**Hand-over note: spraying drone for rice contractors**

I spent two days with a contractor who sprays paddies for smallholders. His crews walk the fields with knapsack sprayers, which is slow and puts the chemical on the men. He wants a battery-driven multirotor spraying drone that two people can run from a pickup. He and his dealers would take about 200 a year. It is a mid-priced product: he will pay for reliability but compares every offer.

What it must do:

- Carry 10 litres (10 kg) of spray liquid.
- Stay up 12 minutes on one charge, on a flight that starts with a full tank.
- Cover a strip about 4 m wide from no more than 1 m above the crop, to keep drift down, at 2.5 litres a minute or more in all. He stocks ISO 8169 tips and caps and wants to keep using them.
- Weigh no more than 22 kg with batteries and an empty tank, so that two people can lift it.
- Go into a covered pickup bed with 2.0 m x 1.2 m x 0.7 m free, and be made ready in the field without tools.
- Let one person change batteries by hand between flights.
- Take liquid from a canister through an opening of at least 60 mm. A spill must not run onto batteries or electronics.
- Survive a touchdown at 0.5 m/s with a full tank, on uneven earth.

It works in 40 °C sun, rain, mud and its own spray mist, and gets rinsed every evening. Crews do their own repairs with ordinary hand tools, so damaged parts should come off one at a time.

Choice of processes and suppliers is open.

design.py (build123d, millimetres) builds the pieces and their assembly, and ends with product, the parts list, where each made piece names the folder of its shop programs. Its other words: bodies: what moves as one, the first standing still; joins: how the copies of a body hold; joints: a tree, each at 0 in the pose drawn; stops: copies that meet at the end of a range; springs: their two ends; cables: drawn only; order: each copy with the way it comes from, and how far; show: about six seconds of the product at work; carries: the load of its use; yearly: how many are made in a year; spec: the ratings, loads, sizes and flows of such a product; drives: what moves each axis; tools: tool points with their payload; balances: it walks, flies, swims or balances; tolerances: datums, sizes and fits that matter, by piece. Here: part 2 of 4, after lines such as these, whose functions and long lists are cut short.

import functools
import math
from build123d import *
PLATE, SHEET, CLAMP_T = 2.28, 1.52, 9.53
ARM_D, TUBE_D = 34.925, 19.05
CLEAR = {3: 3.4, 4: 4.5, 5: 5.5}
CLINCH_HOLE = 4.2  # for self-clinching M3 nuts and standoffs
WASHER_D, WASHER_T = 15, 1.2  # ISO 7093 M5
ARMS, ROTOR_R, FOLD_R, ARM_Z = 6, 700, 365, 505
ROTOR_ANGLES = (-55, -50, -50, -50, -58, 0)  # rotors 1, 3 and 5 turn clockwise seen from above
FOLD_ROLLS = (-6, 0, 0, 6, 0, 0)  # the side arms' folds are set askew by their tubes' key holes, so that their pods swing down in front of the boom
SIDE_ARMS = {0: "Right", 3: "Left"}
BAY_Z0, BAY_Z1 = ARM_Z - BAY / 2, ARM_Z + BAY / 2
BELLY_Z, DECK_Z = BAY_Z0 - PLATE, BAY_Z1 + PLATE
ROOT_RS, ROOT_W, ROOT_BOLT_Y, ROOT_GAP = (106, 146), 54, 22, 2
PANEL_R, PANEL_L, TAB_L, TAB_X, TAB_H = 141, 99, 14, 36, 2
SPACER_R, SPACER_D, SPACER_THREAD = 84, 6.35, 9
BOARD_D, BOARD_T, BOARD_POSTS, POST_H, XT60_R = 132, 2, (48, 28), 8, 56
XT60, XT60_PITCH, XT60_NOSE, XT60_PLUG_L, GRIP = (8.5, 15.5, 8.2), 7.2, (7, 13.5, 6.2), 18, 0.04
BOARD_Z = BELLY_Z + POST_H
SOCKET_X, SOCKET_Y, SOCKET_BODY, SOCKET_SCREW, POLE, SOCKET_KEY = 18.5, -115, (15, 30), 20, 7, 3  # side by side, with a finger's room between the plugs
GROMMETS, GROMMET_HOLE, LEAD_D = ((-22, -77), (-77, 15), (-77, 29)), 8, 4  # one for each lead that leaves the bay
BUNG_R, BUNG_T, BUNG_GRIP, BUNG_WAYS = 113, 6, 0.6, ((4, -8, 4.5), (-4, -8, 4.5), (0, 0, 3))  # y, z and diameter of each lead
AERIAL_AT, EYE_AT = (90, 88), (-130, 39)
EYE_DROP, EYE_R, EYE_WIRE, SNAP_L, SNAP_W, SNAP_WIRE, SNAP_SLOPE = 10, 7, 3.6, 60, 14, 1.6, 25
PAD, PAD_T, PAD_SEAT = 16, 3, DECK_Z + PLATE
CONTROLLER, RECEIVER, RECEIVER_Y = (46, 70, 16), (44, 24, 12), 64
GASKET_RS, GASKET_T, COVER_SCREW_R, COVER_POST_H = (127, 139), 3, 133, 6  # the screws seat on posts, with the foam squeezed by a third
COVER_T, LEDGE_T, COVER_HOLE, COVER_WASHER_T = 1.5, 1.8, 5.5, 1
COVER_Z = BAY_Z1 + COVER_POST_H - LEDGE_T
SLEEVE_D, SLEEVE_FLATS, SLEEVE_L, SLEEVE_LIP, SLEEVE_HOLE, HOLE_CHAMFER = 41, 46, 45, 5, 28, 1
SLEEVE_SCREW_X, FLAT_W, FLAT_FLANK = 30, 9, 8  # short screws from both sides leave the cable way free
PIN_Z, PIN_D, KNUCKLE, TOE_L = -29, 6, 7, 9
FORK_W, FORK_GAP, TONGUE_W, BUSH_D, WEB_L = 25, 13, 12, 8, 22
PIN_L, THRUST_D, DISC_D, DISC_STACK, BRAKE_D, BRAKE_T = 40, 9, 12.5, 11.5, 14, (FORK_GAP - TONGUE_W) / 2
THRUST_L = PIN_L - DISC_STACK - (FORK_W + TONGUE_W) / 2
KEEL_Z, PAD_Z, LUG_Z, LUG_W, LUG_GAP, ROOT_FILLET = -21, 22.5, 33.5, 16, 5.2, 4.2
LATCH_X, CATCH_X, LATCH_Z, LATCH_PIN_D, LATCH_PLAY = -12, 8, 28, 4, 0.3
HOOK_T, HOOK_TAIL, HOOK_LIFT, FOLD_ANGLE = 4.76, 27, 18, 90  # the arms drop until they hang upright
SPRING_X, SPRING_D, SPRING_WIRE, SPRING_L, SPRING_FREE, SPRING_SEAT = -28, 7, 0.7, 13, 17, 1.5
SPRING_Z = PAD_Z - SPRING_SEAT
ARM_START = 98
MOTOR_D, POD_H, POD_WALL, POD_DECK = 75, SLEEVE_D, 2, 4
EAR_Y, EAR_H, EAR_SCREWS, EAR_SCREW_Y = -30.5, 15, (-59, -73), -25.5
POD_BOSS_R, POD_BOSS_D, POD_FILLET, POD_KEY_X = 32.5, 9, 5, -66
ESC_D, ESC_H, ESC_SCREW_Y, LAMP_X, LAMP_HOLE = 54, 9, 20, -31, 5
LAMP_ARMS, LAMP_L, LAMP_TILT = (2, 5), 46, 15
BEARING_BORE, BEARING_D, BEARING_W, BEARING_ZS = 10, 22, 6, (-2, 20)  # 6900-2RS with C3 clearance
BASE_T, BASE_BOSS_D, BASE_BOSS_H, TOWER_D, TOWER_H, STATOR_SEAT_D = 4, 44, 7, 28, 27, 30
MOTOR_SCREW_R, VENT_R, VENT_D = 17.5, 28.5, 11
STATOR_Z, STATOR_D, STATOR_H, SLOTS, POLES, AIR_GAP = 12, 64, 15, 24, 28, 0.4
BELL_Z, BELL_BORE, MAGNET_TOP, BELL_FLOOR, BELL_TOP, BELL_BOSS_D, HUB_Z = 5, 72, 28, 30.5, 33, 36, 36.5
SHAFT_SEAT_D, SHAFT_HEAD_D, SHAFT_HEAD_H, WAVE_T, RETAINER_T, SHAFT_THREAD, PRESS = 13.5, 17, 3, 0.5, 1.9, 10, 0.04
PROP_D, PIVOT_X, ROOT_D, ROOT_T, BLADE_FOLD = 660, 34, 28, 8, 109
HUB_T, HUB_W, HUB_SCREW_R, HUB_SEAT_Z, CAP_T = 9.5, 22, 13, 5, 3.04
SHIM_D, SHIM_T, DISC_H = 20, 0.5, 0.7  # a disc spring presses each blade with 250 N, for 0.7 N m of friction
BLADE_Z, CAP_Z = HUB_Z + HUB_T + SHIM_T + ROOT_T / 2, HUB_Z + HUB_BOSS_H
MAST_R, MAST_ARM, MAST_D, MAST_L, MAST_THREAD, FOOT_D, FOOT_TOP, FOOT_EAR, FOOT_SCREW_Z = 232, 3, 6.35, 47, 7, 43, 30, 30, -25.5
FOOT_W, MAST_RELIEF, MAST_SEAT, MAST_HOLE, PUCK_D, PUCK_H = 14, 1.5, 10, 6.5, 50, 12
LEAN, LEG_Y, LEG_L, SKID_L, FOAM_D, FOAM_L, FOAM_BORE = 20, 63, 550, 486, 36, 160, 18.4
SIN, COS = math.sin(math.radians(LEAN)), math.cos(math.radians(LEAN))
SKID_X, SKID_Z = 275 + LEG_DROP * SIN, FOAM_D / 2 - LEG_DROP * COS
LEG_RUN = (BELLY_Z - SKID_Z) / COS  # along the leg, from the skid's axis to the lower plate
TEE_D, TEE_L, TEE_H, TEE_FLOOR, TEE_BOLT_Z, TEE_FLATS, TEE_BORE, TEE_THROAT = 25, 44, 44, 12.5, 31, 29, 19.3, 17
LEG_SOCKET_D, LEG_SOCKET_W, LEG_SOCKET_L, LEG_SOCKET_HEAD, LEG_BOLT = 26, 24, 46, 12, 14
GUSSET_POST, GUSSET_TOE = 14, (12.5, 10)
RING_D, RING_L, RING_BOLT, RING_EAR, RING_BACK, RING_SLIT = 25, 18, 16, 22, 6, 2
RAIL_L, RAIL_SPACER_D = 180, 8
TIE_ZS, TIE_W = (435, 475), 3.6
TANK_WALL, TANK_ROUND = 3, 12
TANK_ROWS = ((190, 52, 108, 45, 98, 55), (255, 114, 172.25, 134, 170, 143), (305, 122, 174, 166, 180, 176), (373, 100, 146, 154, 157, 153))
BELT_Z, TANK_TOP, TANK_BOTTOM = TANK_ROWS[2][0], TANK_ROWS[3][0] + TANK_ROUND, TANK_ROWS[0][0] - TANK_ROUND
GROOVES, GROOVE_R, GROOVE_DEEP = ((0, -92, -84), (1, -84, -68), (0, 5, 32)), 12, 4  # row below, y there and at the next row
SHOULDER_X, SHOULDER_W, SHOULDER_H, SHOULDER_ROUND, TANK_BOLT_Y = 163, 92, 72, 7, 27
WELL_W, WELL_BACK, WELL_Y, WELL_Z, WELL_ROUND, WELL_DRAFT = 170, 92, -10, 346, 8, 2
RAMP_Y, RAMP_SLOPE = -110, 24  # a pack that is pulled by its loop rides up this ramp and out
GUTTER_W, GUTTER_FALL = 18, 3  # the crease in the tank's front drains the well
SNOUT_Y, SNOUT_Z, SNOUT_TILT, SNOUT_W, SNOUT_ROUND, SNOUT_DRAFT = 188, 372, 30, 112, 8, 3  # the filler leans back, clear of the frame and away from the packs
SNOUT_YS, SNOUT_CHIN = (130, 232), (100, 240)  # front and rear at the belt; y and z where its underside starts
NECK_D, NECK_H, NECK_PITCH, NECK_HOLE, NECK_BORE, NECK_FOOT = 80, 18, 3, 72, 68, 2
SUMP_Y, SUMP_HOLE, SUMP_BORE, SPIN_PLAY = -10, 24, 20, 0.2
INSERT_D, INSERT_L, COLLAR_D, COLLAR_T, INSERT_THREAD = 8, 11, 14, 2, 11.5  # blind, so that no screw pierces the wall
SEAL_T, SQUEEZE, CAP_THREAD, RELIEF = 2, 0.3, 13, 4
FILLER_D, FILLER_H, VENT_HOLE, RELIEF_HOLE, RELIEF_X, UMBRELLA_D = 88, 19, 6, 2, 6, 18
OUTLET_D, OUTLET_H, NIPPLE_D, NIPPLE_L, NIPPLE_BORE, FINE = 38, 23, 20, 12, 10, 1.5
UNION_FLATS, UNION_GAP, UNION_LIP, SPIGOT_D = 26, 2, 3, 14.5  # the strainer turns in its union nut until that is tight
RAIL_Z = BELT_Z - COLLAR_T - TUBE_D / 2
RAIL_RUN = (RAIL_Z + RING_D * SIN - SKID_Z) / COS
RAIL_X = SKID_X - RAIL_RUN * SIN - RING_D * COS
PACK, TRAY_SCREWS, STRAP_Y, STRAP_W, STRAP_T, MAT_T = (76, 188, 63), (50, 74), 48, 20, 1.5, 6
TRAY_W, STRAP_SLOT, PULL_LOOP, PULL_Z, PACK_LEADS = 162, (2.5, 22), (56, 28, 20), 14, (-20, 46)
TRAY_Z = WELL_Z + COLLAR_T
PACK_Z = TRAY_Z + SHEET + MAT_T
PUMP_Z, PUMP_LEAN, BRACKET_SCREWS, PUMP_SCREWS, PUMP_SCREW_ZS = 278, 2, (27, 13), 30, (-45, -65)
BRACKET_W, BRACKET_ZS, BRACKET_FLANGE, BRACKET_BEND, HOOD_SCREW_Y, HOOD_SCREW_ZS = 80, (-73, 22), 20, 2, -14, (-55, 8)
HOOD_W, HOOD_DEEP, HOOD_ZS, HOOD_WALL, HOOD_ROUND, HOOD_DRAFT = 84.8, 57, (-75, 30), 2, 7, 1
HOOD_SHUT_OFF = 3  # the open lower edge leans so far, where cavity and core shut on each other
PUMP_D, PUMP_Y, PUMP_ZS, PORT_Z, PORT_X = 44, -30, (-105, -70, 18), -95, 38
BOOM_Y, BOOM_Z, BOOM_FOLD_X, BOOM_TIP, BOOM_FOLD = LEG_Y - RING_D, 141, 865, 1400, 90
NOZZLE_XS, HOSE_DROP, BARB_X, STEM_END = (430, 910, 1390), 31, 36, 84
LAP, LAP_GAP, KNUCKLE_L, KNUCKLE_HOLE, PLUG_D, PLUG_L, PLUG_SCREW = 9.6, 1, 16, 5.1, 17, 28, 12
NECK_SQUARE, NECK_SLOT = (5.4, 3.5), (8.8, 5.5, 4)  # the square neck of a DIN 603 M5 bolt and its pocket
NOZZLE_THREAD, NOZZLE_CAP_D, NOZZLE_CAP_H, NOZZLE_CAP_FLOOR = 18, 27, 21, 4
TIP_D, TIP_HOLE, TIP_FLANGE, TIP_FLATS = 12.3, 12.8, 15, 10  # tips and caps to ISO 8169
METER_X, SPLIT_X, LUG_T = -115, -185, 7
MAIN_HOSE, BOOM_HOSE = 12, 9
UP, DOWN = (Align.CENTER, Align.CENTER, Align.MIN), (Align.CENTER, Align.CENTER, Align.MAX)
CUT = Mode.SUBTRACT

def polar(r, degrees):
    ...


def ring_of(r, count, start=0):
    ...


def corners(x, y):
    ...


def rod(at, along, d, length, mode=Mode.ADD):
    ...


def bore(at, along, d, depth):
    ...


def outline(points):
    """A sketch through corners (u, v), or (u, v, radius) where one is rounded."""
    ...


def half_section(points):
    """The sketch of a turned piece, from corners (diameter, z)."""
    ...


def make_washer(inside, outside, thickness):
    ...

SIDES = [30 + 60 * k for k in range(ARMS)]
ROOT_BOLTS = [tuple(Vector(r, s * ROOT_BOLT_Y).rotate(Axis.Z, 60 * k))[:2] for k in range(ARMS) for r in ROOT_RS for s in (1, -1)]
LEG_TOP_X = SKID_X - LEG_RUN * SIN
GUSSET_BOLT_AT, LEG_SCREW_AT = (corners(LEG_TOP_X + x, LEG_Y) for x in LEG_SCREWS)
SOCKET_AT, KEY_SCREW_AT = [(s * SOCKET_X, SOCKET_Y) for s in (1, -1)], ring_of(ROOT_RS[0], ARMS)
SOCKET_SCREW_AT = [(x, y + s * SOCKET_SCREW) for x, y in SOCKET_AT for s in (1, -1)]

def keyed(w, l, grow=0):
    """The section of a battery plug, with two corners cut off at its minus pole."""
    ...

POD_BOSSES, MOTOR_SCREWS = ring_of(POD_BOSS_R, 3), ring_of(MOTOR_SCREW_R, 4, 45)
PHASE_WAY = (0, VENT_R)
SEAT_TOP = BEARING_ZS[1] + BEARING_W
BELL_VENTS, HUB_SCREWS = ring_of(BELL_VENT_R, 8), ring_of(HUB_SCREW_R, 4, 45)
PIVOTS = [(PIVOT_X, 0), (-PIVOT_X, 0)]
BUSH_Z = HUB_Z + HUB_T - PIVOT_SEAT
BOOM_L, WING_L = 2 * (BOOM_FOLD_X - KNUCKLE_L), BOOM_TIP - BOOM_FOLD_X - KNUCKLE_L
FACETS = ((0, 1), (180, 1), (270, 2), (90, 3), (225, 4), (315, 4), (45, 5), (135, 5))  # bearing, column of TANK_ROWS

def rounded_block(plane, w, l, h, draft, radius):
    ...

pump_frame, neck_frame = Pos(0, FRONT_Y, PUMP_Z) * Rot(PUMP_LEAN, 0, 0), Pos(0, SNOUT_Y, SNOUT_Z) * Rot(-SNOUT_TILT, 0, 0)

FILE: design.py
insert_at = ([Pos(x, y, BELT_Z) * Rot(180, 0, 0) for x, y in corners(RAIL_X, TANK_BOLT_Y)] + [Pos(x, WELL_Y + y, WELL_Z) for x, y in corners(*TRAY_SCREWS)]
             + [pump_frame * Pos(x, 0, z) * Rot(90, 0, 0) for x, z in corners(*BRACKET_SCREWS)])
TANK_HOLES = [(neck_frame.position, -Plane(neck_frame).z_dir, NECK_HOLE), (Vector(0, SUMP_Y, TANK_BOTTOM), Vector(0, 0, 1), SUMP_HOLE)]


def faceted_block(walls, radius, grow):
    """The block behind these planes, with rounded edges, grown by so much."""
    with BuildPart(mode=Mode.PRIVATE) as block:
        with Locations((0, 0, BELT_Z)):
            Box(300, 520, 280)
        for wall in walls:
            split(bisect_by=wall.offset(-radius), keep=Keep.BOTTOM)
        offset(amount=radius + grow, kind=Kind.ARC)
    return block.part


def snout(inset):
    """The block at the tank's rear whose slanted top carries the filler. It is widest at the belt."""
    (front, rear), (chin_y, chin_z) = SNOUT_YS, SNOUT_CHIN
    lean = math.tan(math.radians(SNOUT_DRAFT))
    walls = [Plane(neck_frame), Plane((0, rear, BELT_Z), z_dir=(0, BELT_Z - chin_z, chin_y - rear)), Plane((0, front, BELT_Z), z_dir=(0, -1, 2 * lean)), Plane((0, rear, BELT_Z), z_dir=(0, 1, lean))]
    return faceted_block(walls + [Plane((s * SNOUT_W / 2, 0, BELT_Z), z_dir=(s, 0, t * lean)) for s in (1, -1) for t in (1, -1)], SNOUT_ROUND, -inset)


def hollow(width, back, inset, *floors):
    """A hollow in the tank's top, with floors (y, slope) that pass through the well's level."""
    lean = -math.tan(math.radians(WELL_DRAFT))
    walls = [Plane((s * width / 2, 0, WELL_Z), z_dir=(s, 0, lean)) for s in (1, -1)] + [Plane((0, back, WELL_Z), z_dir=(0, 1, lean))]
    return faceted_block(walls + [Plane((0, y, WELL_Z), z_dir=(0, *polar(1, -90 - slope))) for y, slope in floors], WELL_ROUND, inset)


@functools.cache
def tank_body(inset):
    """The tank's outside, or with the wall as inset its inside."""
    with BuildPart(mode=Mode.PRIVATE) as body:
        with Locations((0, 0, TANK_ROWS[0][0])):
            Box(400, 400, TANK_ROWS[-1][0] - TANK_ROWS[0][0], align=UP)
        for low, high in zip(TANK_ROWS, TANK_ROWS[1:]):
            for bearing, column in FACETS:
                normal = (*polar(high[0] - low[0], bearing), low[column] - high[column])
                split(bisect_by=Plane((*polar(low[column], bearing), low[0]), z_dir=normal), keep=Keep.BOTTOM)
        offset(amount=TANK_ROUND - inset, kind=Kind.ARC)
        for s in (1, -1):
            for row, *ys in GROOVES:  # they stiffen the lower sides
                low, high = (Vector(s * TANK_ROWS[row + k][1], y, TANK_ROWS[row + k][0]) for k, y in enumerate(ys))
                along, out = (high - low).normalized(), (high - low).cross(Vector(0, -s, 0)).normalized()
                bore(low - along * 40 + out * (TANK_ROUND + GROOVE_R - GROOVE_DEEP), along, 2 * (GROOVE_R + inset), (high - low).length + 80)
            add(rounded_block(Plane((s * (SHOULDER_X - 35), 0, BELT_Z + inset)), 70 - 2 * inset, SHOULDER_W - 2 * inset, SHOULDER_H - 2 * inset, 6, SHOULDER_ROUND - inset))
            fillet(body.edges(Select.NEW), 2 + inset)
        add(snout(inset))
        fillet(body.edges(Select.NEW), 2 + inset)
        add(hollow(WELL_W, WELL_BACK, inset, (0, 0), (RAMP_Y, RAMP_SLOPE)), mode=CUT)
        fillet(body.edges(Select.NEW), 6 - inset)
        add(hollow(GUTTER_W, RAMP_Y + 30, inset, (RAMP_Y + 60, -GUTTER_FALL)), mode=CUT)
        fillet(body.edges(Select.NEW), 4 - inset)
        for place in insert_at:  # the wall flows round a pin for each insert
            add(place * insert_pocket(inset), mode=CUT)
    return body.part


def insert_pocket(inset):
    with BuildPart(mode=Mode.PRIVATE) as pocket:
        with Locations((0, 0, 1)):
            Cylinder(INSERT_D / 2 + inset, INSERT_L + 2 + inset, align=DOWN)
        if inset:
            fillet(pocket.edges().sort_by(Axis.Z)[0], inset)
    return pocket.part


def make_tank():
    with BuildPart() as tank:
        add(tank_body(0))
        add(tank_body(TANK_WALL), mode=CUT)
        for at, along, d in TANK_HOLES:
            bore(at - along, along, d, TANK_WALL + 3)
    return tank.part


NECK_ROOT = NECK_D - 4
NECK_OUTSIDE = [(NECK_ROOT, NECK_H), (NECK_D, NECK_H - 2), (NECK_D, NECK_FOOT + RELIEF), (NECK_ROOT, NECK_FOOT + RELIEF), (NECK_ROOT, NECK_FOOT), (NECK_D, NECK_FOOT),
                (NECK_D, 0), (NECK_HOLE - SPIN_PLAY, 0), (NECK_HOLE - SPIN_PLAY, -TANK_WALL)]  # M80 x 3, its relief, the foot and the pilot


def make_filler_neck():
    """Spin-welded into the tank's snout."""
    with BuildPart() as neck:
        revolve(half_section(NECK_OUTSIDE + [(NECK_BORE, -TANK_WALL), (NECK_BORE, NECK_H)]), Axis.Z)
    return neck.part


FILLER_DEEP = CAP_THREAD + SEAL_T
FILLER_INSIDE = [(NECK_D, 0), (NECK_D, FILLER_DEEP - RELIEF), (NECK_D + 0.6, FILLER_DEEP - RELIEF), (NECK_D + 0.6, FILLER_DEEP)]  # M80 x 3 and its relief
FILLER_OUTSIDE = [(FILLER_D - 4, FILLER_H), (FILLER_D, FILLER_H - 2), (FILLER_D, 0.5), (FILLER_D - 1, 0)]


def make_filler_cap():
    with BuildPart() as cap:
        revolve(half_section(FILLER_INSIDE + [(VENT_HOLE, FILLER_DEEP), (VENT_HOLE, FILLER_H)] + FILLER_OUTSIDE), Axis.Z)
        for s in (1, -1):  # under the breather's umbrella
            bore((s * RELIEF_X, 0, FILLER_H), (0, 0, -1), RELIEF_HOLE, FILLER_H)
    return cap.part


def make_filler_seal():
    return make_washer(NECK_BORE - 2, NECK_D + 0.66, SEAL_T)


OUTLET_NIPPLE = [(NIPPLE_D - 2, -OUTLET_H - NIPPLE_L), (NIPPLE_D, 1 - OUTLET_H - NIPPLE_L), (NIPPLE_D, -OUTLET_H - 3), (NIPPLE_D - 2.2, -OUTLET_H - 3), (NIPPLE_D - 2.2, -OUTLET_H),
                 (OUTLET_D - 8, -OUTLET_H), (OUTLET_D, 4 - OUTLET_H)]  # M20 x 1.5 and its relief
OUTLET_PILOT = [(SUMP_HOLE - SPIN_PLAY, TANK_WALL), (SUMP_HOLE - SPIN_PLAY, 0), (OUTLET_D, 0)]
SUMP_DEEP = 14


def make_outlet():
    """Spin-welded under the tank's floor."""
    with BuildPart() as outlet:
        revolve(half_section([(0, -OUTLET_H - NIPPLE_L), *OUTLET_NIPPLE, *OUTLET_PILOT[::-1], (0, TANK_WALL)]), Axis.Z)
        bore((0, 0, TANK_WALL), (0, 0, -1), SUMP_BORE, SUMP_DEEP)
        bore((0, 0, 0), (0, 0, -1), NIPPLE_BORE, OUTLET_H + NIPPLE_L)
    return outlet.part


def make_outlet_seal():
    return make_washer(NIPPLE_BORE, NIPPLE_D - 2, SEAL_T)


NOZZLE_CAP_DEEP, NOZZLE_TAP = NOZZLE_CAP_H - NOZZLE_CAP_FLOOR, 14.5
NOZZLE_CAP_OUTSIDE = [(NOZZLE_CAP_D - 5, 0), (NOZZLE_CAP_D, -4), (NOZZLE_CAP_D, 6 - NOZZLE_CAP_H), (NOZZLE_CAP_D - 8, -NOZZLE_CAP_H)]


def make_nozzle_cap():
    with BuildPart() as cap:
        revolve(half_section([(TIP_HOLE, 0)] + NOZZLE_CAP_OUTSIDE + [(TIP_HOLE, -NOZZLE_CAP_H)]), Axis.Z)
        bore((0, 0, 0), (0, 0, -1), NOZZLE_THREAD - FINE, NOZZLE_CAP_DEEP)
        bore((0, 0, 0), (0, 0, -1), NOZZLE_THREAD, NOZZLE_TAP)  # M18 x 1.5
    return cap.part


def make_nozzle_seal():
    return make_washer(7, TIP_FLANGE, SEAL_T)


def tray_blank(width, hole):
    with BuildSketch(mode=Mode.PRIVATE) as blank:
        RectangleRounded(width, PACK[1], 6)
        with Locations(*corners(*TRAY_SCREWS)):
            Circle(hole / 2, mode=CUT)
        with GridLocations(PACK[0], 28, 2, 5):
            SlotOverall(50, 12, mode=CUT)
    return blank.sketch


def make_battery_tray():
    with BuildPart() as tray:
        with BuildSketch():
            add(tray_blank(TRAY_W, CLEAR[5]))
            with Locations(*corners(PACK[0] + STRAP_T / 2, STRAP_Y)):  # they keep the open straps in place
                Rectangle(*STRAP_SLOT, mode=CUT)
        extrude(amount=SHEET)
    return tray.part


def make_battery_pad():
    with BuildPart() as pad:
        extrude(tray_blank(2 * PACK[0], 12), amount=MAT_T)
    return pad.part


BRACKET_FACE = -COLLAR_T - SHEET
HOOD_SIDE = HOOD_W / 2 + (HOOD_SCREW_Y + COLLAR_T + 2) * math.tan(math.radians(HOOD_DRAFT))  # under the screw heads
PUMP_SCREW_AT = [(s * PUMP_SCREWS, z) for z in PUMP_SCREW_ZS for s in (1, -1)]


def make_pump_bracket():
    x, back, tip = BRACKET_W / 2, -COLLAR_T, -COLLAR_T - BRACKET_FLANGE
    with BuildPart() as bracket:
        with BuildSketch(Plane.XY.offset(BRACKET_ZS[0])):
            add(outline([(x, tip), (x, back, BRACKET_BEND + SHEET), (-x, back, BRACKET_BEND + SHEET), (-x, tip), (SHEET - x, tip),
                         (SHEET - x, BRACKET_FACE, BRACKET_BEND), (x - SHEET, BRACKET_FACE, BRACKET_BEND), (x - SHEET, tip)]))
        extrude(amount=BRACKET_ZS[1] - BRACKET_ZS[0])
        for (u, z), d in [(p, CLEAR[5]) for p in corners(*BRACKET_SCREWS)] + [(p, CLINCH_HOLE) for p in PUMP_SCREW_AT]:
            bore((u, 0, z), (0, -1, 0), d, 5)
        for z in HOOD_SCREW_ZS:
            bore((-x, HOOD_SCREW_Y, z), (1, 0, 0), CLINCH_HOLE, BRACKET_W)
    return bracket.part


def hood_body(inset):
    """The pump cover's outside, or with the wall as inset its inside. It is open below and toward the tank."""
    low, high = HOOD_ZS
    with BuildPart(mode=Mode.PRIVATE) as body:
        with BuildSketch(Plane.XZ.offset(COLLAR_T)):
            with Locations((0, high - inset)):
                Rectangle(HOOD_W - 2 * inset, 2 * (high - low), align=(Align.CENTER, Align.MAX))
        extrude(amount=HOOD_DEEP - inset, taper=HOOD_DRAFT)
        fillet(body.edges().filter_by(lambda e: e.center().Y < -COLLAR_T - 1), HOOD_ROUND - inset)
        split(bisect_by=Plane((0, -COLLAR_T - HOOD_DEEP / 2, low), z_dir=(0, *polar(1, 90 - HOOD_SHUT_OFF))))
    return body.part


def hood_blank():
    low, high = HOOD_ZS
    with BuildPart(mode=Mode.PRIVATE) as hood:
        add(hood_body(0))
        add(hood_body(HOOD_WALL), mode=CUT)
        with BuildSketch(Plane.XZ.offset(HOOD_DEEP + COLLAR_T)):  # sunk panel in the front
            with Locations((0, (low + high) / 2 - 2)):
                RectangleRounded(HOOD_W - 24, high - low - 22, 6)
        extrude(amount=-0.5, mode=CUT)
    return hood.part


def make_pump_cover():
    with BuildPart() as hood:
        add(hood_blank())
        for z in HOOD_SCREW_ZS:
            bore((-HOOD_W, HOOD_SCREW_Y, z), (1, 0, 0), CLEAR[3], 2 * HOOD_W)
    return hood.part


# ---------------------------------------------------------------- bought parts
def hex_socket(z, flats, depth):
    return Solid.extrude(Face(Wire.make_polygon([(*p, z) for p in ring_of(flats / math.sqrt(3), 6)])), (0, 0, -depth))


@functools.cache
def make_cap_screw(d, length):
    head = {3: 5.5, 4: 7, 5: 8.5}[d]
    with BuildPart() as screw:
        revolve(half_section([(0, -length), (0.76 * d, -length), (d, 0.12 * d - length), (d, 0), (head, 0), (head, 0.9 * d), (0.9 * head, d), (0, d)]), Axis.Z)
        add(hex_socket(d, {3: 2.5, 4: 3, 5: 4}[d], 0.55 * d), mode=CUT)
    return screw.part


@functools.cache
def make_button_screw(d, length):
    with BuildPart() as screw:
        revolve(half_section([(0, -length), (0.76 * d, -length), (d, 0.12 * d - length), (d, 0), (1.9 * d, 0), (1.9 * d, 0.08 * d), (1.72 * d, 0.22 * d), (0.85 * d, 0.55 * d), (0, 0.55 * d)]), Axis.Z)
        add(hex_socket(0.55 * d, {3: 2, 4: 2.5, 5: 3}[d], 0.35 * d), mode=CUT)
    return screw.part


@functools.cache
def make_lock_nut(d):
    flats, hexagon_h, height = {4: (7, 3.2, 5), 5: (8, 4.7, 6.2)}[d]
    with BuildPart() as nut:
        add(hex_socket(hexagon_h, flats, hexagon_h))
        add(Solid.make_cone(0.47 * flats, 0.4 * flats, height - hexagon_h, Plane.XY.offset(hexagon_h)))
        bore((0, 0, 0), (0, 0, 1), d, height)
    return nut.part


def make_thin_nut():
    with BuildPart() as nut:
        add(hex_socket(3.2, 10, 3.2))
        bore((0, 0, 0), (0, 0, 1), 6, 3.2)
    return nut.part


def make_coach_bolt():
    side, deep = NECK_SQUARE
    with BuildPart() as bolt:
        revolve(half_section([(0, -30), (3.8, -30), (5, -29.4), (5, 0), (13, 0), (13, 0.6), (10, 2), (5, 2.8), (0, 3)]), Axis.Z)
        Box(side, side, deep, align=DOWN)
    return bolt.part


def make_wing_nut():
    with BuildPart() as nut:
        Cone(5, 4, 6.5, align=UP)
        for s in (1, -1):
            extrude(Plane.XZ * outline([(s * 4, 2.3), (s * 12.5, 9), (s * 12.5, 11.5), (s * 8.5, 13), (s * 3.5, 6.4)]), amount=1, both=True)
        bore((0, 0, 0), (0, 0, 1), 5, 13)
    return nut.part


def make_turned(points):
    with BuildPart() as part:
        revolve(half_section(points), Axis.Z)
    return part.part


SHOULDER_THREAD = 9.5


def make_shoulder_screw():
    with BuildPart() as screw:
        revolve(half_section([(0, -PIN_L - SHOULDER_THREAD), (5, -PIN_L - SHOULDER_THREAD), (5, -PIN_L), (PIN_D - 0.02, -PIN_L), (PIN_D - 0.02, 0), (10, 0), (10, 4), (9, 4.5), (0, 4.5)]), Axis.Z)
        add(hex_socket(4.5, 3, 2.5), mode=CUT)
    return screw.part


def make_spring_pin():
    """As fitted; it is 4.4 across when free."""
    d = LATCH_PIN_D + PRESS
    return make_turned([(2.6, 0), (3.4, 0), (d, 1), (d, LUG_W - 1), (3.4, LUG_W), (2.6, LUG_W)])


def make_clinch_nut():
    return make_turned([(3, -0.9), (CLINCH_HOLE, -0.9), (CLINCH_HOLE, 0), (6.3, 0), (6.3, 1.5), (3, 1.5)])


def make_breather():
    """Its duckbill lets air into the tank; its umbrella lifts off the cap's two small holes at 20 mbar."""
    top = FILLER_DEEP - FILLER_H
    return make_turned([(1.5, 2), (VENT_HOLE, 2), (UMBRELLA_D, 0.5), (UMBRELLA_D, 0), (VENT_HOLE, 0), (VENT_HOLE, top), (VENT_HOLE + 1, top - 0.3), (VENT_HOLE - 1, top - 3), (2.5, top - 8), (1.5, top - 8)])


LEG_LEAD_X = (TUBE_D + LEAD_D) / 2


def make_cable_tie():
    """Round a leg and the lead that lies on it."""
    slope = math.degrees(math.acos((TUBE_D - LEAD_D) / 2 / LEG_LEAD_X))
    with BuildPart() as tie:
        with BuildSketch():
            with Locations((0, TUBE_D / 2 + 2)):
                Rectangle(5, 4)
            for grow, mode in ((1, Mode.ADD), (0, CUT)):
                on_leg, on_lead = Vector(polar(TUBE_D / 2 + grow, slope)), Vector(polar(LEAD_D / 2 + grow, slope)) + (LEG_LEAD_X, 0)
                add(outline([(on_leg.X, on_leg.Y), (on_leg.X, -on_leg.Y), (on_lead.X, -on_lead.Y), (on_lead.X, on_lead.Y)]), mode=mode)
                Circle(TUBE_D / 2 + grow, mode=mode)
                with Locations((LEG_LEAD_X, 0)):
                    Circle(LEAD_D / 2 + grow, mode=mode)
        extrude(amount=TIE_W / 2, both=True)
    return tie.part


def hose_nut(at, out, hose):
    """The union nut that locks a hose on its nipple."""
    add(Plane(at, z_dir=out) * hex_socket(0, {MAIN_HOSE: 17, BOOM_HOSE: 13}[hose], 10))


def make_stator():
    """Laminations with their coils."""
    with BuildPart() as stator:
        with BuildSketch(Plane.XY.offset(STATOR_Z)):
            Circle(22)
            with PolarLocations(26.3, SLOTS):
                Rectangle(11.2, 5.6)
            Circle(TOWER_D / 2 + 0.025, mode=CUT)
        extrude(amount=STATOR_H)
        with BuildSketch(Plane.XY.offset(STATOR_Z - 2.5)):
            with PolarLocations(26.5, SLOTS):
                Rectangle(8, 5.6)
        extrude(amount=STATOR_H + 5)
    return stator.part


MAGNET_H = STATOR_H + 2


def make_magnet_ring():
    """A steel yoke with its magnets."""
    with BuildPart() as ring:
        with BuildSketch(Plane.XY.offset(MAGNET_TOP - MAGNET_H)):
            Circle(BELL_BORE / 2 - 0.025)
            Circle(BELL_BORE / 2 - 1.6, mode=CUT)
            with PolarLocations(STATOR_D / 2 + AIR_GAP, POLES):
                Rectangle(2.4, 6, align=(Align.MIN, Align.CENTER))
        extrude(amount=MAGNET_H)
    return ring.part


def make_speed_controller():
    """A potted board on its heat plate, with the bus capacitors standing out."""
    with BuildPart() as esc:
        Cylinder(ESC_D / 2, ESC_H, align=UP)
        with Locations(*[(17, y, ESC_H) for y in (-11, 0, 11)]):
            Cylinder(5, 14, align=UP)
        with Locations(*[(x, y, ESC_H) for x in (-6, 2) for y in (-10, 0, 10)]):
            Box(6, 7, 1.5, align=UP)
        for s in (1, -1):
            bore((0, s * ESC_SCREW_Y, 0), (0, 0, 1), 3, 7)
    return esc.part


def make_marker_lamp():
    way = Vector(-math.sin(math.radians(LAMP_TILT)), 0, -math.cos(math.radians(LAMP_TILT)))
    with BuildPart() as lamp:
        rod((0, 0, SHEET), (0, 0, -1), LAMP_HOLE + 0.2, SHEET + 7)
        add(Solid.make_cone(LAMP_HOLE / 2 + 0.6, LAMP_HOLE / 2 - 0.3, 2, Plane.XY.offset(SHEET)))
        rod((0, 0, 0), (0, 0, -1), 8, 2)
        rod((0, 0, -6), way, 4, 6)
        rod(Vector(0, 0, -6) + way * 5, way, 11, LAMP_L - 11)
    return lamp.part


def make_case(size, plugs):
    """A cased module, with a row of sockets down each long side."""
    with BuildPart() as case:
        Box(*size, align=UP)
        fillet(case.edges().filter_by(Axis.Z), 4)
        chamfer(case.edges().group_by(Axis.Z)[-1], 1.5)
        with Locations((0, 0, size[2] / 2)), GridLocations(size[0], 10, 2, plugs):
            Box(4, 8, 6, mode=CUT)
    return case.part


def make_satellite_receiver():
    return make_turned([(5, 0), (14, 0), (PUCK_D - 6, 4), (PUCK_D, 6), (PUCK_D, PUCK_H - 2), (PUCK_D - 8, PUCK_H), (0, PUCK_H), (0, MAST_THREAD + 1), (5, MAST_THREAD + 1)])


def make_aerial():
    return make_turned([(0, PLATE + 8), (6, PLATE + 8), (6, 0), (10, 0), (10, -10), (7.5, -14), (6.5, -70), (4, -72), (0, -72)])


PLUG_NOSE = (SOCKET_BODY[0] - 3, SOCKET_BODY[1] - 3)
PLUG_END = -28


def make_battery_socket():
    """Its plus pole lies toward +y. Keyed corners let it into the plate, and the plug into it, one way round only."""
    with BuildPart() as socket:
        with BuildSketch():
            SlotOverall(2 * SOCKET_SCREW + 9, SOCKET_BODY[0] + 1, rotation=90)
        extrude(amount=5)
        extrude(Plane.XY.offset(-6) * keyed(*SOCKET_BODY), amount=18)
        extrude(Plane.XY.offset(-7) * keyed(*PLUG_NOSE), amount=10, mode=CUT)
        for s in (1, -1):
            bore((0, s * SOCKET_SCREW, 0), (0, 0, 1), 3, 5)
    return socket.part


def make_battery_plug():
    with BuildPart() as plug:
        extrude(Plane.XY.offset(-7) * keyed(*PLUG_NOSE, GRIP / 2), amount=10)
        extrude(Plane.XY.offset(PLUG_END) * keyed(*SOCKET_BODY), amount=-6 - PLUG_END)
    return plug.part


def xt60_block(x, size):
    """A block along x on the connector's axis, with the two keyed corners."""
    length, w, h = size
    with BuildPart(mode=Mode.PRIVATE) as block:
        with Locations((x, 0, XT60[2] / 2)):
            Box(length, w, h, align=(Align.MIN, Align.CENTER, Align.CENTER))
        chamfer(block.edges().filter_by(Axis.X).group_by(Axis.Y)[0], h / 4)
    return block.part


def make_arm_socket():
    with BuildPart() as socket:
        add(xt60_block(0, XT60))
        add(xt60_block(XT60[0], XT60_NOSE))
        for s in (1, -1):
            rod((0, s * XT60_PITCH / 2, -BOARD_T - 1), (0, 0, 1), 2.6, BOARD_T + 6)
    return socket.part


def make_arm_plug():
    with BuildPart() as plug:
        add(xt60_block(XT60[0], (XT60_PLUG_L, *XT60[1:])))
        add(xt60_block(XT60[0], (XT60_NOSE[0], XT60_NOSE[1] - GRIP, XT60_NOSE[2] - GRIP)), mode=CUT)
    return plug.part


def make_grommet():
    """Slit, so that it goes on a lead that has its plug."""
    hole = GROMMET_HOLE
    return make_turned([(LEAD_D, -2), (hole + 0.2, -2), (hole + 1.4, 0), (hole, 0), (hole, PLATE), (hole + 3, PLATE), (hole + 3, PLATE + 2), (LEAD_D, PLATE + 2)])


def make_phase_grommet():
    return make_turned([(8, -POD_DECK), (VENT_D - 0.6, -POD_DECK), (VENT_D, -3), (VENT_D, 0), (VENT_D + 0.4, 0.5), (VENT_D + 0.4, BASE_T), (13, BASE_T), (13, BASE_T + 1), (8, BASE_T + 1)])


def make_tube_plug(wall):
    """As fitted, with its ribs bent over."""
    rib, root = TUBE_D - 2 * wall + 0.08, TUBE_D - 2 * wall - 1
    ribs = [corner for z in (-2, -5, -8) for corner in ((root, z), (rib, z), (rib, z - 1), (root, z - 2))]
    return make_turned([(0, 3), (TUBE_D - 3, 3), (TUBE_D, 1.5), (TUBE_D, 0), (root, 0), *ribs, (root - 3, -10), (root - 3, 1), (0, 1)])


def make_eye_bolt():
    with BuildPart() as eye:
        rod((0, 0, 0), (0, 0, 1), 4, 10)
        rod((0, 0, 0), (0, 0, -1), 8, 4)
        add(Solid.make_torus(EYE_R, EYE_WIRE / 2, Plane((0, 0, -EYE_DROP), z_dir=(1, 0, 0))))
    return eye.part


def make_snap_hook():
    """It lies along x from the inside of one end. Its gate is drawn shut"""
    with BuildPart() as hook:
        with BuildSketch():
            with Locations((SNAP_L / 2 - SNAP_WIRE, 0)):
                SlotOverall(SNAP_L, SNAP_W)
                SlotOverall(SNAP_L - 2 * SNAP_WIRE, SNAP_W - 2 * SNAP_WIRE, mode=CUT)
        extrude(amount=SNAP_WIRE / 2, both=True)
        fillet(hook.edges().filter_by(Plane.XY), 0.45 * SNAP_WIRE)
    return hook.part


def make_tank_insert():
    """It is pressed hot into its pocket."""
    floor = COLLAR_T - INSERT_THREAD
    return make_turned([(5, COLLAR_T), (COLLAR_D, COLLAR_T), (COLLAR_D, 0), (INSERT_D, 0), (INSERT_D, -INSERT_L), (0, -INSERT_L), (0, floor), (5, floor)])


def make_battery():
    """With a loop of webbing at its front, by which it is drawn out."""
    w, reach, h = PULL_LOOP
    with BuildPart() as pack:
        Box(*PACK, align=UP)
        fillet(pack.edges().filter_by(Axis.Y), 4)
        with BuildSketch(Plane.XY.offset(PULL_Z)):
            with Locations((0, -PACK[1] / 2)):
                RectangleRounded(w, 2 * reach, 16)
                RectangleRounded(w - 2 * STRAP_T, 2 * (reach - STRAP_T), 16 - STRAP_T, mode=CUT)
        extrude(amount=h)
    return pack.part


def make_battery_strap():
    w, h = 2 * PACK[0], SHEET + MAT_T + PACK[2]
    with BuildPart() as strap:
        for grow, mode in ((STRAP_T, Mode.ADD), (0, CUT)):
            loop = outline([(-w / 2 - grow, -grow, 0.1 + grow), (w / 2 + grow, -grow, 0.1 + grow), (w / 2 + grow, h + grow, 4 + grow), (-w / 2 - grow, h + grow, 4 + grow)])
            extrude(Plane.XZ * loop, amount=STRAP_W / 2, both=True, mode=mode)
    return strap.part


PUMP_FOOT = 3


def make_pump_body():
    """Motor case, crank case and valve head."""
    low, head, top = PUMP_ZS
    with BuildPart() as pump:
        rod((0, PUMP_Y, head), (0, 0, 1), PUMP_D, top - head)
        with BuildSketch(Plane.XY.offset(low)):
            with Locations((0, PUMP_Y)):
                RectangleRounded(PUMP_D + 8, PUMP_D + 2, 9)
        extrude(amount=head - low)
        with Locations((0, BRACKET_FACE, sum(PUMP_SCREW_ZS) / 2)):
            Box(2 * PUMP_SCREWS + 10, PUMP_FOOT, 30, align=(Align.CENTER, Align.MAX, Align.CENTER))
            Box(24, 12, 30, align=(Align.CENTER, Align.MAX, Align.CENTER))
        rod((-PORT_X, PUMP_Y, PORT_Z), (1, 0, 0), 10.5, 2 * PORT_X)
        for s in (1, -1):
            hose_nut((s * PORT_X, PUMP_Y, PORT_Z), (s, 0, 0), MAIN_HOSE)
        bore((-PORT_X, PUMP_Y, PORT_Z), (1, 0, 0), 7, 2 * PORT_X)
        for d, z0, z1 in ((6.1, head + 18, top), (24.6, head + 30, top - 12), (32, head + 2, head + 18)):
            bore((0, PUMP_Y, z0), (0, 0, 1), d, z1 - z0)
        for x, z in PUMP_SCREW_AT:
            bore((x, BRACKET_FACE, z), (0, -1, 0), CLEAR[3], PUMP_FOOT)
    return pump.part


def make_pump_rotor():
    """Shaft, magnet and the eccentric that works the diaphragm."""
    _, head, top = PUMP_ZS
    with BuildPart() as rotor:
        rod((0, 0, head + 6), (0, 0, 1), 6, top - head - 9.1)
        rod((0, 0, head + 30.1), (0, 0, 1), 24, top - head - 42.2)
        rod((2, 0, head + 6), (0, 0, 1), 19, 8)
    return rotor.part

def clamp_lug(down_to):
    """The lug, with a brass M5 insert, by which a fitting hangs on a tube clamp; the origin is on the boom's axis."""
    with BuildPart(mode=Mode.PRIVATE) as lug:
        side = [(RING_D / 2, -9), (RING_D / 2 + LUG_T, -9), (RING_D / 2 + LUG_T, -down_to, 4), (0, -down_to), (0, -RING_EAR - 1), (RING_D / 2, -RING_EAR - 1)]
        extrude(Plane.YZ * outline(side), amount=7, both=True)
        bore((0, RING_D / 2, -RING_BOLT), (0, 1, 0), 5, LUG_T)
    return lug.part


def make_nozzle_body(barbs):
    """A dry-boom body with one or two barbs and a slanted anti-drip valve."""
    slant = Vector(polar(1, -35)[0], 0, polar(1, -35)[1])
    with BuildPart() as body:
        add(clamp_lug(HOSE_DROP))
        rod((0, 0, -RING_EAR - 1), (0, 0, -1), 13, STEM_END - RING_EAR - 1)
        rod((0, 0, -STEM_END), (0, 0, 1), NOZZLE_THREAD, NOZZLE_TAP)  # M18 x 1.5
        rod((0, 0, -44), slant, 12, 30)
        rod(Vector(0, 0, -44) + slant * 28, slant, 18, 16)
        for s in (1, -1)[:barbs]:
            rod((0, 0, -HOSE_DROP), (s, 0, 0), 10, 16)
            rod((0, 0, -HOSE_DROP), (s, 0, 0), 7.5, BARB_X)
            hose_nut((s * BARB_X, 0, -HOSE_DROP), (s, 0, 0), BOOM_HOSE)
        for s in (1, -1)[:barbs]:
            bore((0, 0, -HOSE_DROP), (s, 0, 0), 5, BARB_X)
        bore((0, 0, -STEM_END), (0, 0, 1), 7, STEM_END - HOSE_DROP + 3.5)
    return body.part


def make_spray_tip():
    with BuildPart() as tip:
        revolve(half_section([(6, 2), (TIP_FLANGE, 2), (TIP_FLANGE, 0), (TIP_D, 0), (TIP_D, -8), (7, -11), (1.2, -11), (1.2, -8), (6, -5)]), Axis.Z)
        extrude(Plane.YZ * outline([(-1.5, -11), (1.5, -11), (0, -9)]), amount=TIP_D, both=True, mode=CUT)
        with Locations((0, 0, -5)), GridLocations(0, TIP_FLATS + 2, 1, 2):  # a spanner on these flats holds the fan along the boom
            Box(TIP_D, 2, 6, align=DOWN, mode=CUT)
    return tip.part


METER_DROP, METER_END = 36, 24


def make_flow_meter():
    with BuildPart() as meter:
        add(clamp_lug(HOSE_DROP))
        rod((0, -10, -METER_DROP), (0, 1, 0), 25, 20)
        rod((-METER_END, 0, -METER_DROP), (1, 0, 0), 10.5, 2 * METER_END)
        for s in (1, -1):
            hose_nut((s * METER_END, 0, -METER_DROP), (s, 0, 0), MAIN_HOSE)
        bore((-METER_END, 0, -METER_DROP), (1, 0, 0), 7, 2 * METER_END)
    return meter.part


def make_hose_tee():
    with BuildPart() as tee:
        add(clamp_lug(METER_DROP))
        for x, y, hose in ((1, 0, MAIN_HOSE), (-1, 0, BOOM_HOSE), (0, -1, BOOM_HOSE)):
            hose_nut((x * METER_END, y * METER_END, -METER_DROP), (x, y, 0), hose)
        for d, feature in ((10, rod), (6, bore)):
            feature((-METER_END, 0, -METER_DROP), (1, 0, 0), d, 2 * METER_END)
            feature((0, 0, -METER_DROP), (0, -1, 0), d - 1, METER_END)
    return tee.part


STRAINER_DROP, STRAINER_END, DRAIN_Y, DRAIN_END = 36, -54, 30, -62
SPIGOT_Z = SQUEEZE - NIPPLE_L - SEAL_T


def make_strainer():
    """Its origin lies on the outlet's shoulder."""
    with BuildPart() as strainer:
        rod((0, 0, SPIGOT_Z), (0, 0, -1), NIPPLE_D - 2, UNION_LIP)
        rod((0, 0, SPIGOT_Z), (0, 0, -1), SPIGOT_D, STRAINER_DROP + SPIGOT_Z)
        rod((0, DRAIN_Y + 10, -STRAINER_DROP), (0, -1, 0), 24, DRAIN_Y + 42)
        rod((0, 0, -STRAINER_DROP), (0, -1, 0), 10.5, -STRAINER_END)
        hose_nut((0, STRAINER_END, -STRAINER_DROP), (0, -1, 0), MAIN_HOSE)
        rod((0, DRAIN_Y, -STRAINER_DROP), (0, 0, -1), 15, 16)
        rod((0, DRAIN_Y, DRAIN_END), (0, 0, 1), 10, 12)  # M10
        bore((0, 0, 0), (0, 0, -1), NIPPLE_BORE, STRAINER_DROP)
        bore((0, DRAIN_Y + 7, -STRAINER_DROP), (0, -1, 0), 18, DRAIN_Y + 36)
        bore((0, 0, -STRAINER_DROP), (0, -1, 0), 7, -STRAINER_END)
        bore((0, DRAIN_Y, DRAIN_END), (0, 0, 1), 5, 24)
    return strainer.part


def make_union_nut():
    with BuildPart() as nut:
        add(hex_socket(-UNION_GAP, UNION_FLATS, 2 * UNION_LIP - SPIGOT_Z - UNION_GAP))
        bore((0, 0, 0), (0, 0, -1), NIPPLE_D, UNION_LIP - SPIGOT_Z)  # M20 x 1.5
        bore((0, 0, 0), (0, 0, -1), SPIGOT_D + 0.2, STRAINER_DROP)
    return nut.part


def make_drain_cap():
    return make_turned([(0, 0), (10, 0), (10, 8), (15, 8), (15, 0), (10, -6), (0, -6)])


# ---------------------------------------------------------------- places
def facing(at, z, x=None):
    return Plane(at, x_dir=x, z_dir=z).location


def each(frames, *places):
    return [frame * place for frame in frames for place in places]


def at_points(points, z, turn=Location()):
    return [Pos(*p, z) * turn for p in points]


FLIP, ALONG_X, TO_Y, FROM_Y = Rot(180, 0, 0), facing((0, 0, 0), (1, 0, 0), (0, 1, 0)), Rot(-90, 0, 0), Rot(90, 0, 0)
arm_at = [Rot(0, 0, 60 * k) * Pos(0, 0, ARM_Z) for k in range(ARMS)]
fold_at, pod_at = [arm * Pos(FOLD_R, 0, 0) * Rot(roll, 0, 0) for arm, roll in zip(arm_at, FOLD_ROLLS)], each(arm_at, Pos(ROTOR_R, 0, 0))
motor_at, floor_at = each(pod_at, Pos(0, 0, POD_H / 2)), each(pod_at, Pos(0, 0, -POD_H / 2 - SHEET))
rotor_at = [motor * Rot(0, 0, ROTOR_ANGLES[k] - 60 * k) for k, motor in enumerate(motor_at)]
blade_at = each(rotor_at, *[Rot(0, 0, a) * Pos(PIVOT_X, 0, BLADE_Z) for a in (0, 180)])
mast_frame = arm_at[MAST_ARM] * Pos(MAST_R, 0, 0)
snap_frame = Pos(*EYE_AT, BELLY_Z - EYE_DROP - EYE_R) * Rot(0, 180 - SNAP_SLOPE, 0) * Pos(-EYE_WIRE / 2 - 0.05, 0, 0) * FROM_Y
tube_at = {"inner": each(fold_at, Pos(ARM_START - FOLD_R, 0, 0) * ALONG_X), "outer": each(fold_at, Pos(SLEEVE_LIP, 0, 0) * ALONG_X)}
# on the skid's axis under each leg: x outward, z up the leg. Right rear, right front, left front, left rear
gear_at = [Rot(0, 0, a) * Pos(SKID_X, y, SKID_Z) * Rot(0, -LEAN, 0) for a in (0, 180) for y in (LEG_Y, -LEG_Y)]
skid_frames = [Rot(0, 0, a) * Pos(SKID_X, 0, SKID_Z) * Rot(0, -LEAN, 0) for a in (0, 180)]
nozzle_at = [Pos(s * x, BOOM_Y, BOOM_Z) * Rot(0, 0, 90 + 90 * s) for s in (-1, 1) for x in NOZZLE_XS]
fitting_at = nozzle_at + [Pos(x, BOOM_Y, BOOM_Z) * Rot(-90, 0, 0) for x in (METER_X, SPLIT_X)]
knee_at = [Pos(-BOOM_FOLD_X, BOOM_Y, BOOM_Z) * Rot(0, 0, 180), Pos(BOOM_FOLD_X, BOOM_Y, BOOM_Z) * FLIP]
filler_frame, outlet_frame = neck_frame * Pos(0, 0, NECK_H - CAP_THREAD - SQUEEZE), Pos(0, SUMP_Y, TANK_BOTTOM)
strainer_frame = outlet_frame * Pos(0, 0, -OUTLET_H)
NOZZLE_CAP_Z = NOZZLE_CAP_DEEP - STEM_END - 2 - (SEAL_T - SQUEEZE)


def clamp_place(point, normal, ear):
    """A tube clamp whose bolt leaves its flat face at that point, along that normal."""
    return facing(point - normal * RING_D / 2 - ear * RING_BOLT, ear.cross(normal), ear)


def crossings():
    """Point, normal and the two ear directions where each rail, then the boom, crosses a leg."""
    for k, leg in enumerate(map(Plane, gear_at)):
        out = leg.y_dir * (-1) ** k
        yield leg.from_local_coords((-RING_D / 2, 0, RAIL_RUN - RING_BOLT)) + out * RING_BOLT, -leg.x_dir, out, -leg.z_dir
    for leg in map(Plane, (gear_at[0], gear_at[3])):
        run = (BOOM_Z + RING_BOLT + RING_BOLT * SIN - SKID_Z) / COS
        yield leg.from_local_coords((-RING_BOLT, 0, run)) - Vector(0, RING_D / 2, 0), Vector(0, -1, 0), -leg.x_dir, Vector(0, 0, 1)


leg_clamp_at = [clamp_place(point, normal, ear) for point, normal, ear, _ in crossings()]
cross_clamp_at = [clamp_place(point, -normal, ear) for point, normal, _, ear in crossings()]
fitting_clamp_at = each(fitting_at, Rot(0, 90, 0))
CLAMP_BOLT = Pos(RING_BOLT, -RING_BACK, 0) * FROM_Y

AT = {
    "Lower plate": [Pos(0, 0, BELLY_Z)],
    "Top plate": [Pos(0, 0, BAY_Z1)],
    "Cover standoff": at_points(ring_of(COVER_SCREW_R, ARMS, 30), BAY_Z1),
    "Controller tray": [Pos(0, 0, DECK_Z)],
    "Side panel": [Rot(0, 0, a) * Pos(PANEL_R, 0, ARM_Z) * ALONG_X for a in SIDES],
    "Root clamp": each(arm_at, *[Pos(r - CLAMP_T / 2, 0, 0) * ALONG_X for r in ROOT_RS]),
    "Root bolt": at_points(ROOT_BOLTS, DECK_Z),
    "Root screw": at_points(ROOT_BOLTS, BELLY_Z, FLIP),
    "Root key screw": at_points(KEY_SCREW_AT, BELLY_Z, FLIP),
    "Arm bung": each(arm_at, Pos(BUNG_R, 0, 0) * ALONG_X),
    "Spacer": at_points(ring_of(SPACER_R, ARMS, 30), BAY_Z0),
    "Spacer screw": at_points(ring_of(SPACER_R, ARMS, 30), BELLY_Z, FLIP) + [Pos(*polar(SPACER_R, a), DECK_Z if a % 90 else PAD_SEAT) for a in SIDES],
    "Board standoff": at_points(corners(*BOARD_POSTS), BELLY_Z),
    "Power board": [Pos(0, 0, BOARD_Z)],
    "Arm socket": [Rot(0, 0, 60 * k) * Pos(XT60_R, 0, BOARD_Z + BOARD_T) for k in range(ARMS)],
    "Arm plug": [Rot(0, 0, 60 * k) * Pos(XT60_R, 0, BOARD_Z + BOARD_T) for k in range(ARMS)],
    "Board screw": at_points(corners(*BOARD_POSTS), BOARD_Z + BOARD_T),
    "Battery socket": at_points(SOCKET_AT, BAY_Z0),
    "Battery plug": at_points(SOCKET_AT, BAY_Z0),
    "Socket screw": at_points(SOCKET_SCREW_AT, BELLY_Z, FLIP),
    "Grommet": at_points(GROMMETS, BELLY_Z),
    "Aerial": [Pos(*AERIAL_AT, BELLY_Z)],
    "Aerial nut": [Pos(*AERIAL_AT, BAY_Z0)],
    "Eye bolt": [Pos(*EYE_AT, BELLY_Z)],
    "Eye nut": [Pos(*EYE_AT, BAY_Z0)],
    "Snap hook": [snap_frame],
    "Damping pad": at_points(corners(13, 25) + [(13, RECEIVER_Y), (-13, RECEIVER_Y)], PAD_SEAT),
    "Flight controller": [Pos(0, 0, PAD_SEAT + PAD_T)],
    "Radio receiver": [Pos(0, RECEIVER_Y, PAD_SEAT + PAD_T)],
    "Cover gasket": [Pos(0, 0, (DECK_Z + COVER_Z - GASKET_T) / 2)],
    "Cover": [Pos(0, 0, COVER_Z)],
    "Cover washer": at_points(ring_of(COVER_SCREW_R, ARMS, 30), COVER_Z + LEDGE_T),
    "Cover screw": at_points(ring_of(COVER_SCREW_R, ARMS, 30), COVER_Z + LEDGE_T + COVER_WASHER_T),
    "Mast foot": [mast_frame * Pos(-CLAMP_T / 2, 0, 0) * ALONG_X],
    "Mast screw": [mast_frame * Pos(0, FOOT_W / 2, FOOT_SCREW_Z) * TO_Y],
    "Mast": [mast_frame * Pos(0, 0, FOOT_TOP)],
    "Satellite receiver": [mast_frame * Pos(0, 0, FOOT_TOP + MAST_L)],
    **{f"{part.title()} tube": [place for k, place in enumerate(places) if k not in SIDE_ARMS] for part, places in tube_at.items()},
    **{f"{side} {part} tube": [places[k]] for part, places in tube_at.items() for k, side in SIDE_ARMS.items()},
    "Fold fork": fold_at,
    "Fold tongue": fold_at,
    "Fold bush": each(fold_at, Pos(0, -TONGUE_W / 2, PIN_Z) * TO_Y),
    "Fold washer": each(fold_at, Pos(0, -FORK_GAP / 2, PIN_Z) * TO_Y),
    "Thrust sleeve": each(fold_at, Pos(0, TONGUE_W / 2, PIN_Z) * TO_Y),
    "Disc springs": each(fold_at, Pos(0, TONGUE_W / 2 + THRUST_L, PIN_Z) * TO_Y),
    "Fold pin": each(fold_at, Pos(0, PIN_L - FORK_W / 2, PIN_Z) * TO_Y),
    "Fold nut": each(fold_at, Pos(0, -FORK_W / 2, PIN_Z) * FROM_Y),
    "Sleeve screw": each(fold_at, *[Pos(s * SLEEVE_SCREW_X, 0, 0) * turn * Pos(0, 0, SLEEVE_FLATS / 2) for s in (-1, 1) for turn in (TO_Y, FROM_Y)]),
    "Latch pin": each(fold_at, *[Pos(x, -LUG_W / 2, LATCH_Z) * TO_Y for x in (LATCH_X, CATCH_X)]),
    "Latch hook": each(fold_at, Pos(LATCH_X, HOOK_T / 2, LATCH_Z) * FROM_Y),
    "Latch spring": each(fold_at, Pos(SPRING_X, 0, SPRING_Z)),
    "Pod": pod_at,
    "Pod screw": each(pod_at, *[Pos(x, EAR_SCREW_Y, EAR_H / 2) for x in EAR_SCREWS]),
    "Pod key screw": each(pod_at, Pos(POD_KEY_X, SLEEVE_FLATS / 2, 0) * TO_Y),
    "Pod floor": floor_at,
    "Floor screw": each(floor_at, *at_points(POD_BOSSES, 0, FLIP)),
    "Speed controller": each(floor_at, Pos(0, 0, SHEET)),
    "Controller screw": each(floor_at, *at_points([(0, ESC_SCREW_Y), (0, -ESC_SCREW_Y)], 0, FLIP)),
    "Marker lamp": [floor_at[k] * Pos(LAMP_X, 0, 0) for k in LAMP_ARMS],
    "Motor base": motor_at,
    "Motor screw": each(motor_at, *at_points(MOTOR_SCREWS, -POD_DECK, FLIP)),
    "Phase grommet": each(motor_at, Pos(*PHASE_WAY, 0)),
    "Stator": motor_at,
    "Bearing outer ring": each(motor_at, *[Pos(0, 0, z) for z in BEARING_ZS]),
    "Bearing inner ring": each(motor_at, *[Pos(0, 0, z) for z in BEARING_ZS]),
    "Bearing spacer": each(motor_at, Pos(0, 0, BEARING_ZS[0] + BEARING_W)),
    "Wave washer": each(rotor_at, Pos(0, 0, SEAT_TOP)),
    "Motor shaft": rotor_at,
    "Motor bell": rotor_at,
    "Magnet ring": rotor_at,
    "Shaft retainer": each(rotor_at, Pos(0, 0, BEARING_ZS[0] - RETAINER_T)),
    "Shaft screw": each(rotor_at, Pos(0, 0, BEARING_ZS[0] - RETAINER_T) * FLIP),
    "Hub": each(rotor_at, Pos(0, 0, HUB_Z)),
    "Hub screw": each(rotor_at, *at_points(HUB_SCREWS, HUB_Z + HUB_SEAT_Z)),
    "Blade CW": [p for k, p in enumerate(blade_at) if k // 2 % 2 == 0],
    "Blade CCW": [p for k, p in enumerate(blade_at) if k // 2 % 2 == 1],
    "Blade bush": each(rotor_at, *at_points(PIVOTS, BUSH_Z)),
    "Blade washer": each(blade_at, *[turn * Pos(0, 0, ROOT_T / 2) for turn in (FLIP, Location())]),
    "Blade spring": each(blade_at, Pos(0, 0, ROOT_T / 2 + SHIM_T)),
    "Hub cap": each(rotor_at, Pos(0, 0, CAP_Z)),
    "Blade screw": each(rotor_at, *at_points(PIVOTS, CAP_Z + CAP_T)),
    "Leg socket": each(gear_at, Pos(0, 0, LEG_RUN)),
    "Leg gusset": [Rot(0, 0, a) * Pos(LEG_TOP_X, y + CLAMP_T / 2, BAY_Z0) * FROM_Y for a in (0, 180) for y in (LEG_Y, -LEG_Y)],
    "Leg screw": at_points(LEG_SCREW_AT, BAY_Z0 + GUSSET_TOE[1]),
    "Gusset bolt": at_points(GUSSET_BOLT_AT, DECK_Z),
    "Leg": each(gear_at, Pos(0, 0, TEE_FLOOR)),
    "Leg bolt": [leg * Pos(0, 0, TEE_FLOOR + LEG_L - LEG_BOLT) * (FROM_Y if k % 2 else TO_Y) * Pos(0, 0, LEG_SOCKET_W / 2) for k, leg in enumerate(gear_at)],
    "Leg nut": [leg * Pos(0, 0, TEE_FLOOR + LEG_L - LEG_BOLT) * (TO_Y if k % 2 else FROM_Y) * Pos(0, 0, LEG_SOCKET_W / 2) for k, leg in enumerate(gear_at)],
    "Skid tee": gear_at,
    "Tee bolt": each(gear_at, *[Pos(TEE_FLATS / 2, 0, z) * ALONG_X for z in (0, TEE_BOLT_Z)]),
    "Tee nut": each(gear_at, *[Pos(-TEE_FLATS / 2, 0, z) * ALONG_X * FLIP for z in (0, TEE_BOLT_Z)]),
    "Skid": each(skid_frames, Pos(0, -SKID_L / 2, 0) * TO_Y),
    "Skid sleeve": each(skid_frames, *[turn * Pos(0, 0, LEG_Y + TEE_L / 2) for turn in (TO_Y, FROM_Y)]),
    "Tube clamp": leg_clamp_at + cross_clamp_at + fitting_clamp_at,
    "Cross bolt": each(leg_clamp_at, CLAMP_BOLT),
    "Cross nut": each(cross_clamp_at, CLAMP_BOLT),
    "Fitting screw": each(fitting_clamp_at, CLAMP_BOLT),
    "Tank rail": [facing((s * RAIL_X, -RAIL_L / 2, RAIL_Z), (0, 1, 0), (0, 0, 1)) for s in (1, -1)],
    "Tank": [Location()],
    "Tank insert": insert_at,
    "Rail spacer": each(insert_at[:4], Pos(0, 0, COLLAR_T)),
    "Rail washer": each(insert_at[:4], Pos(0, 0, COLLAR_T + TUBE_D)),
    "Rail screw": each(insert_at[:4], Pos(0, 0, COLLAR_T + TUBE_D + WASHER_T)),
    "Tank screw": each(insert_at[4:], Pos(0, 0, COLLAR_T + SHEET)),
    "Filler neck": [neck_frame],
    "Filler seal": [neck_frame * Pos(0, 0, NECK_H - SQUEEZE)],
    "Filler cap": [filler_frame],
    "Breather": [filler_frame * Pos(0, 0, FILLER_H)],
    "Outlet": [outlet_frame],
    "Outlet seal": [strainer_frame * Pos(0, 0, SQUEEZE / 2 - NIPPLE_L - SEAL_T)],
    "Strainer": [strainer_frame],
    "Union nut": [strainer_frame],
    "Drain cap": [strainer_frame * Pos(0, DRAIN_Y, DRAIN_END)],
    "Battery tray": [Pos(0, WELL_Y, TRAY_Z)],
    "Battery pad": [Pos(0, WELL_Y, TRAY_Z + SHEET)],
    "Battery": [Pos(s * PACK[0] / 2, WELL_Y, PACK_Z) for s in (-1, 1)],
    "Battery strap": [Pos(0, WELL_Y + s * STRAP_Y, TRAY_Z) for s in (-1, 1)],
    "Pump bracket": [pump_frame],
    "Clinch nut": each([pump_frame], *[Pos(x, -COLLAR_T, z) * TO_Y for x, z in PUMP_SCREW_AT],
                       *[Pos(s * (BRACKET_W / 2 - SHEET), HOOD_SCREW_Y, z) * Rot(0, -90 * s, 0) for s in (1, -1) for z in HOOD_SCREW_ZS]),
    "Pump": [pump_frame],
    "Pump rotor": [pump_frame * Pos(0, PUMP_Y, 0)],
    "Pump screw": [pump_frame * Pos(x, BRACKET_FACE - PUMP_FOOT, z) * FROM_Y for x, z in PUMP_SCREW_AT],
    "Pump cover": [pump_frame],
    "Pump cover screw": [pump_frame * Pos(s * HOOD_SIDE, HOOD_SCREW_Y, z) * Rot(0, 90 * s, 0) for s in (1, -1) for z in HOOD_SCREW_ZS],
    "Boom": [Pos(-BOOM_L / 2, BOOM_Y, BOOM_Z) * facing((0, 0, 0), (1, 0, 0), (0, 0, -1))],
    "Boom wing": [Pos(s * (BOOM_FOLD_X + KNUCKLE_L), BOOM_Y, BOOM_Z) * facing((0, 0, 0), (s, 0, 0), (0, 0, -s)) for s in (-1, 1)],
    "Boom knuckle": each(knee_at, Location(), Rot(0, 180, 0)),
    "Knuckle screw": [Pos(s * (BOOM_FOLD_X + t * (KNUCKLE_L + PLUG_SCREW)), BOOM_Y - TUBE_D / 2, BOOM_Z) * FROM_Y for s in (-1, 1) for t in (-1, 1)],
    "Friction washer": [Pos(s * BOOM_FOLD_X, BOOM_Y, BOOM_Z - LAP_GAP / 2) for s in (-1, 1)],
    "Knuckle washer": [Pos(s * BOOM_FOLD_X, BOOM_Y, BOOM_Z + TUBE_D / 2) for s in (-1, 1)],
    "Knuckle bolt": [Pos(s * BOOM_FOLD_X, BOOM_Y, BOOM_Z - TUBE_D / 2) * FLIP for s in (-1, 1)],
    "Wing nut": [Pos(s * BOOM_FOLD_X, BOOM_Y, BOOM_Z + TUBE_D / 2 + WASHER_T) * Rot(0, 0, 90) for s in (-1, 1)],
    "Nozzle body": [p for k, p in enumerate(nozzle_at) if k % 3 < 2],
    "End nozzle body": nozzle_at[2::3],
    "Nozzle seal": each(nozzle_at, Pos(0, 0, -STEM_END - SEAL_T + SQUEEZE / 2)),
    "Spray tip": each(nozzle_at, Pos(0, 0, NOZZLE_CAP_Z - NOZZLE_CAP_DEEP)),
    "Nozzle cap": each(nozzle_at, Pos(0, 0, NOZZLE_CAP_Z)),
    "Flow meter": fitting_at[6:7],
    "Hose tee": fitting_at[7:],
    "Cable tie": each(gear_at[1::2], *[Pos(0, 0, z) for z in TIE_ZS]),
}
AT["Tube plug"] = each(AT["Tank rail"], FLIP, Pos(0, 0, RAIL_L)) + each(AT["Boom wing"], Pos(0, 0, WING_L))
AT["Skid plug"] = each(AT["Skid"], FLIP, Pos(0, 0, SKID_L))
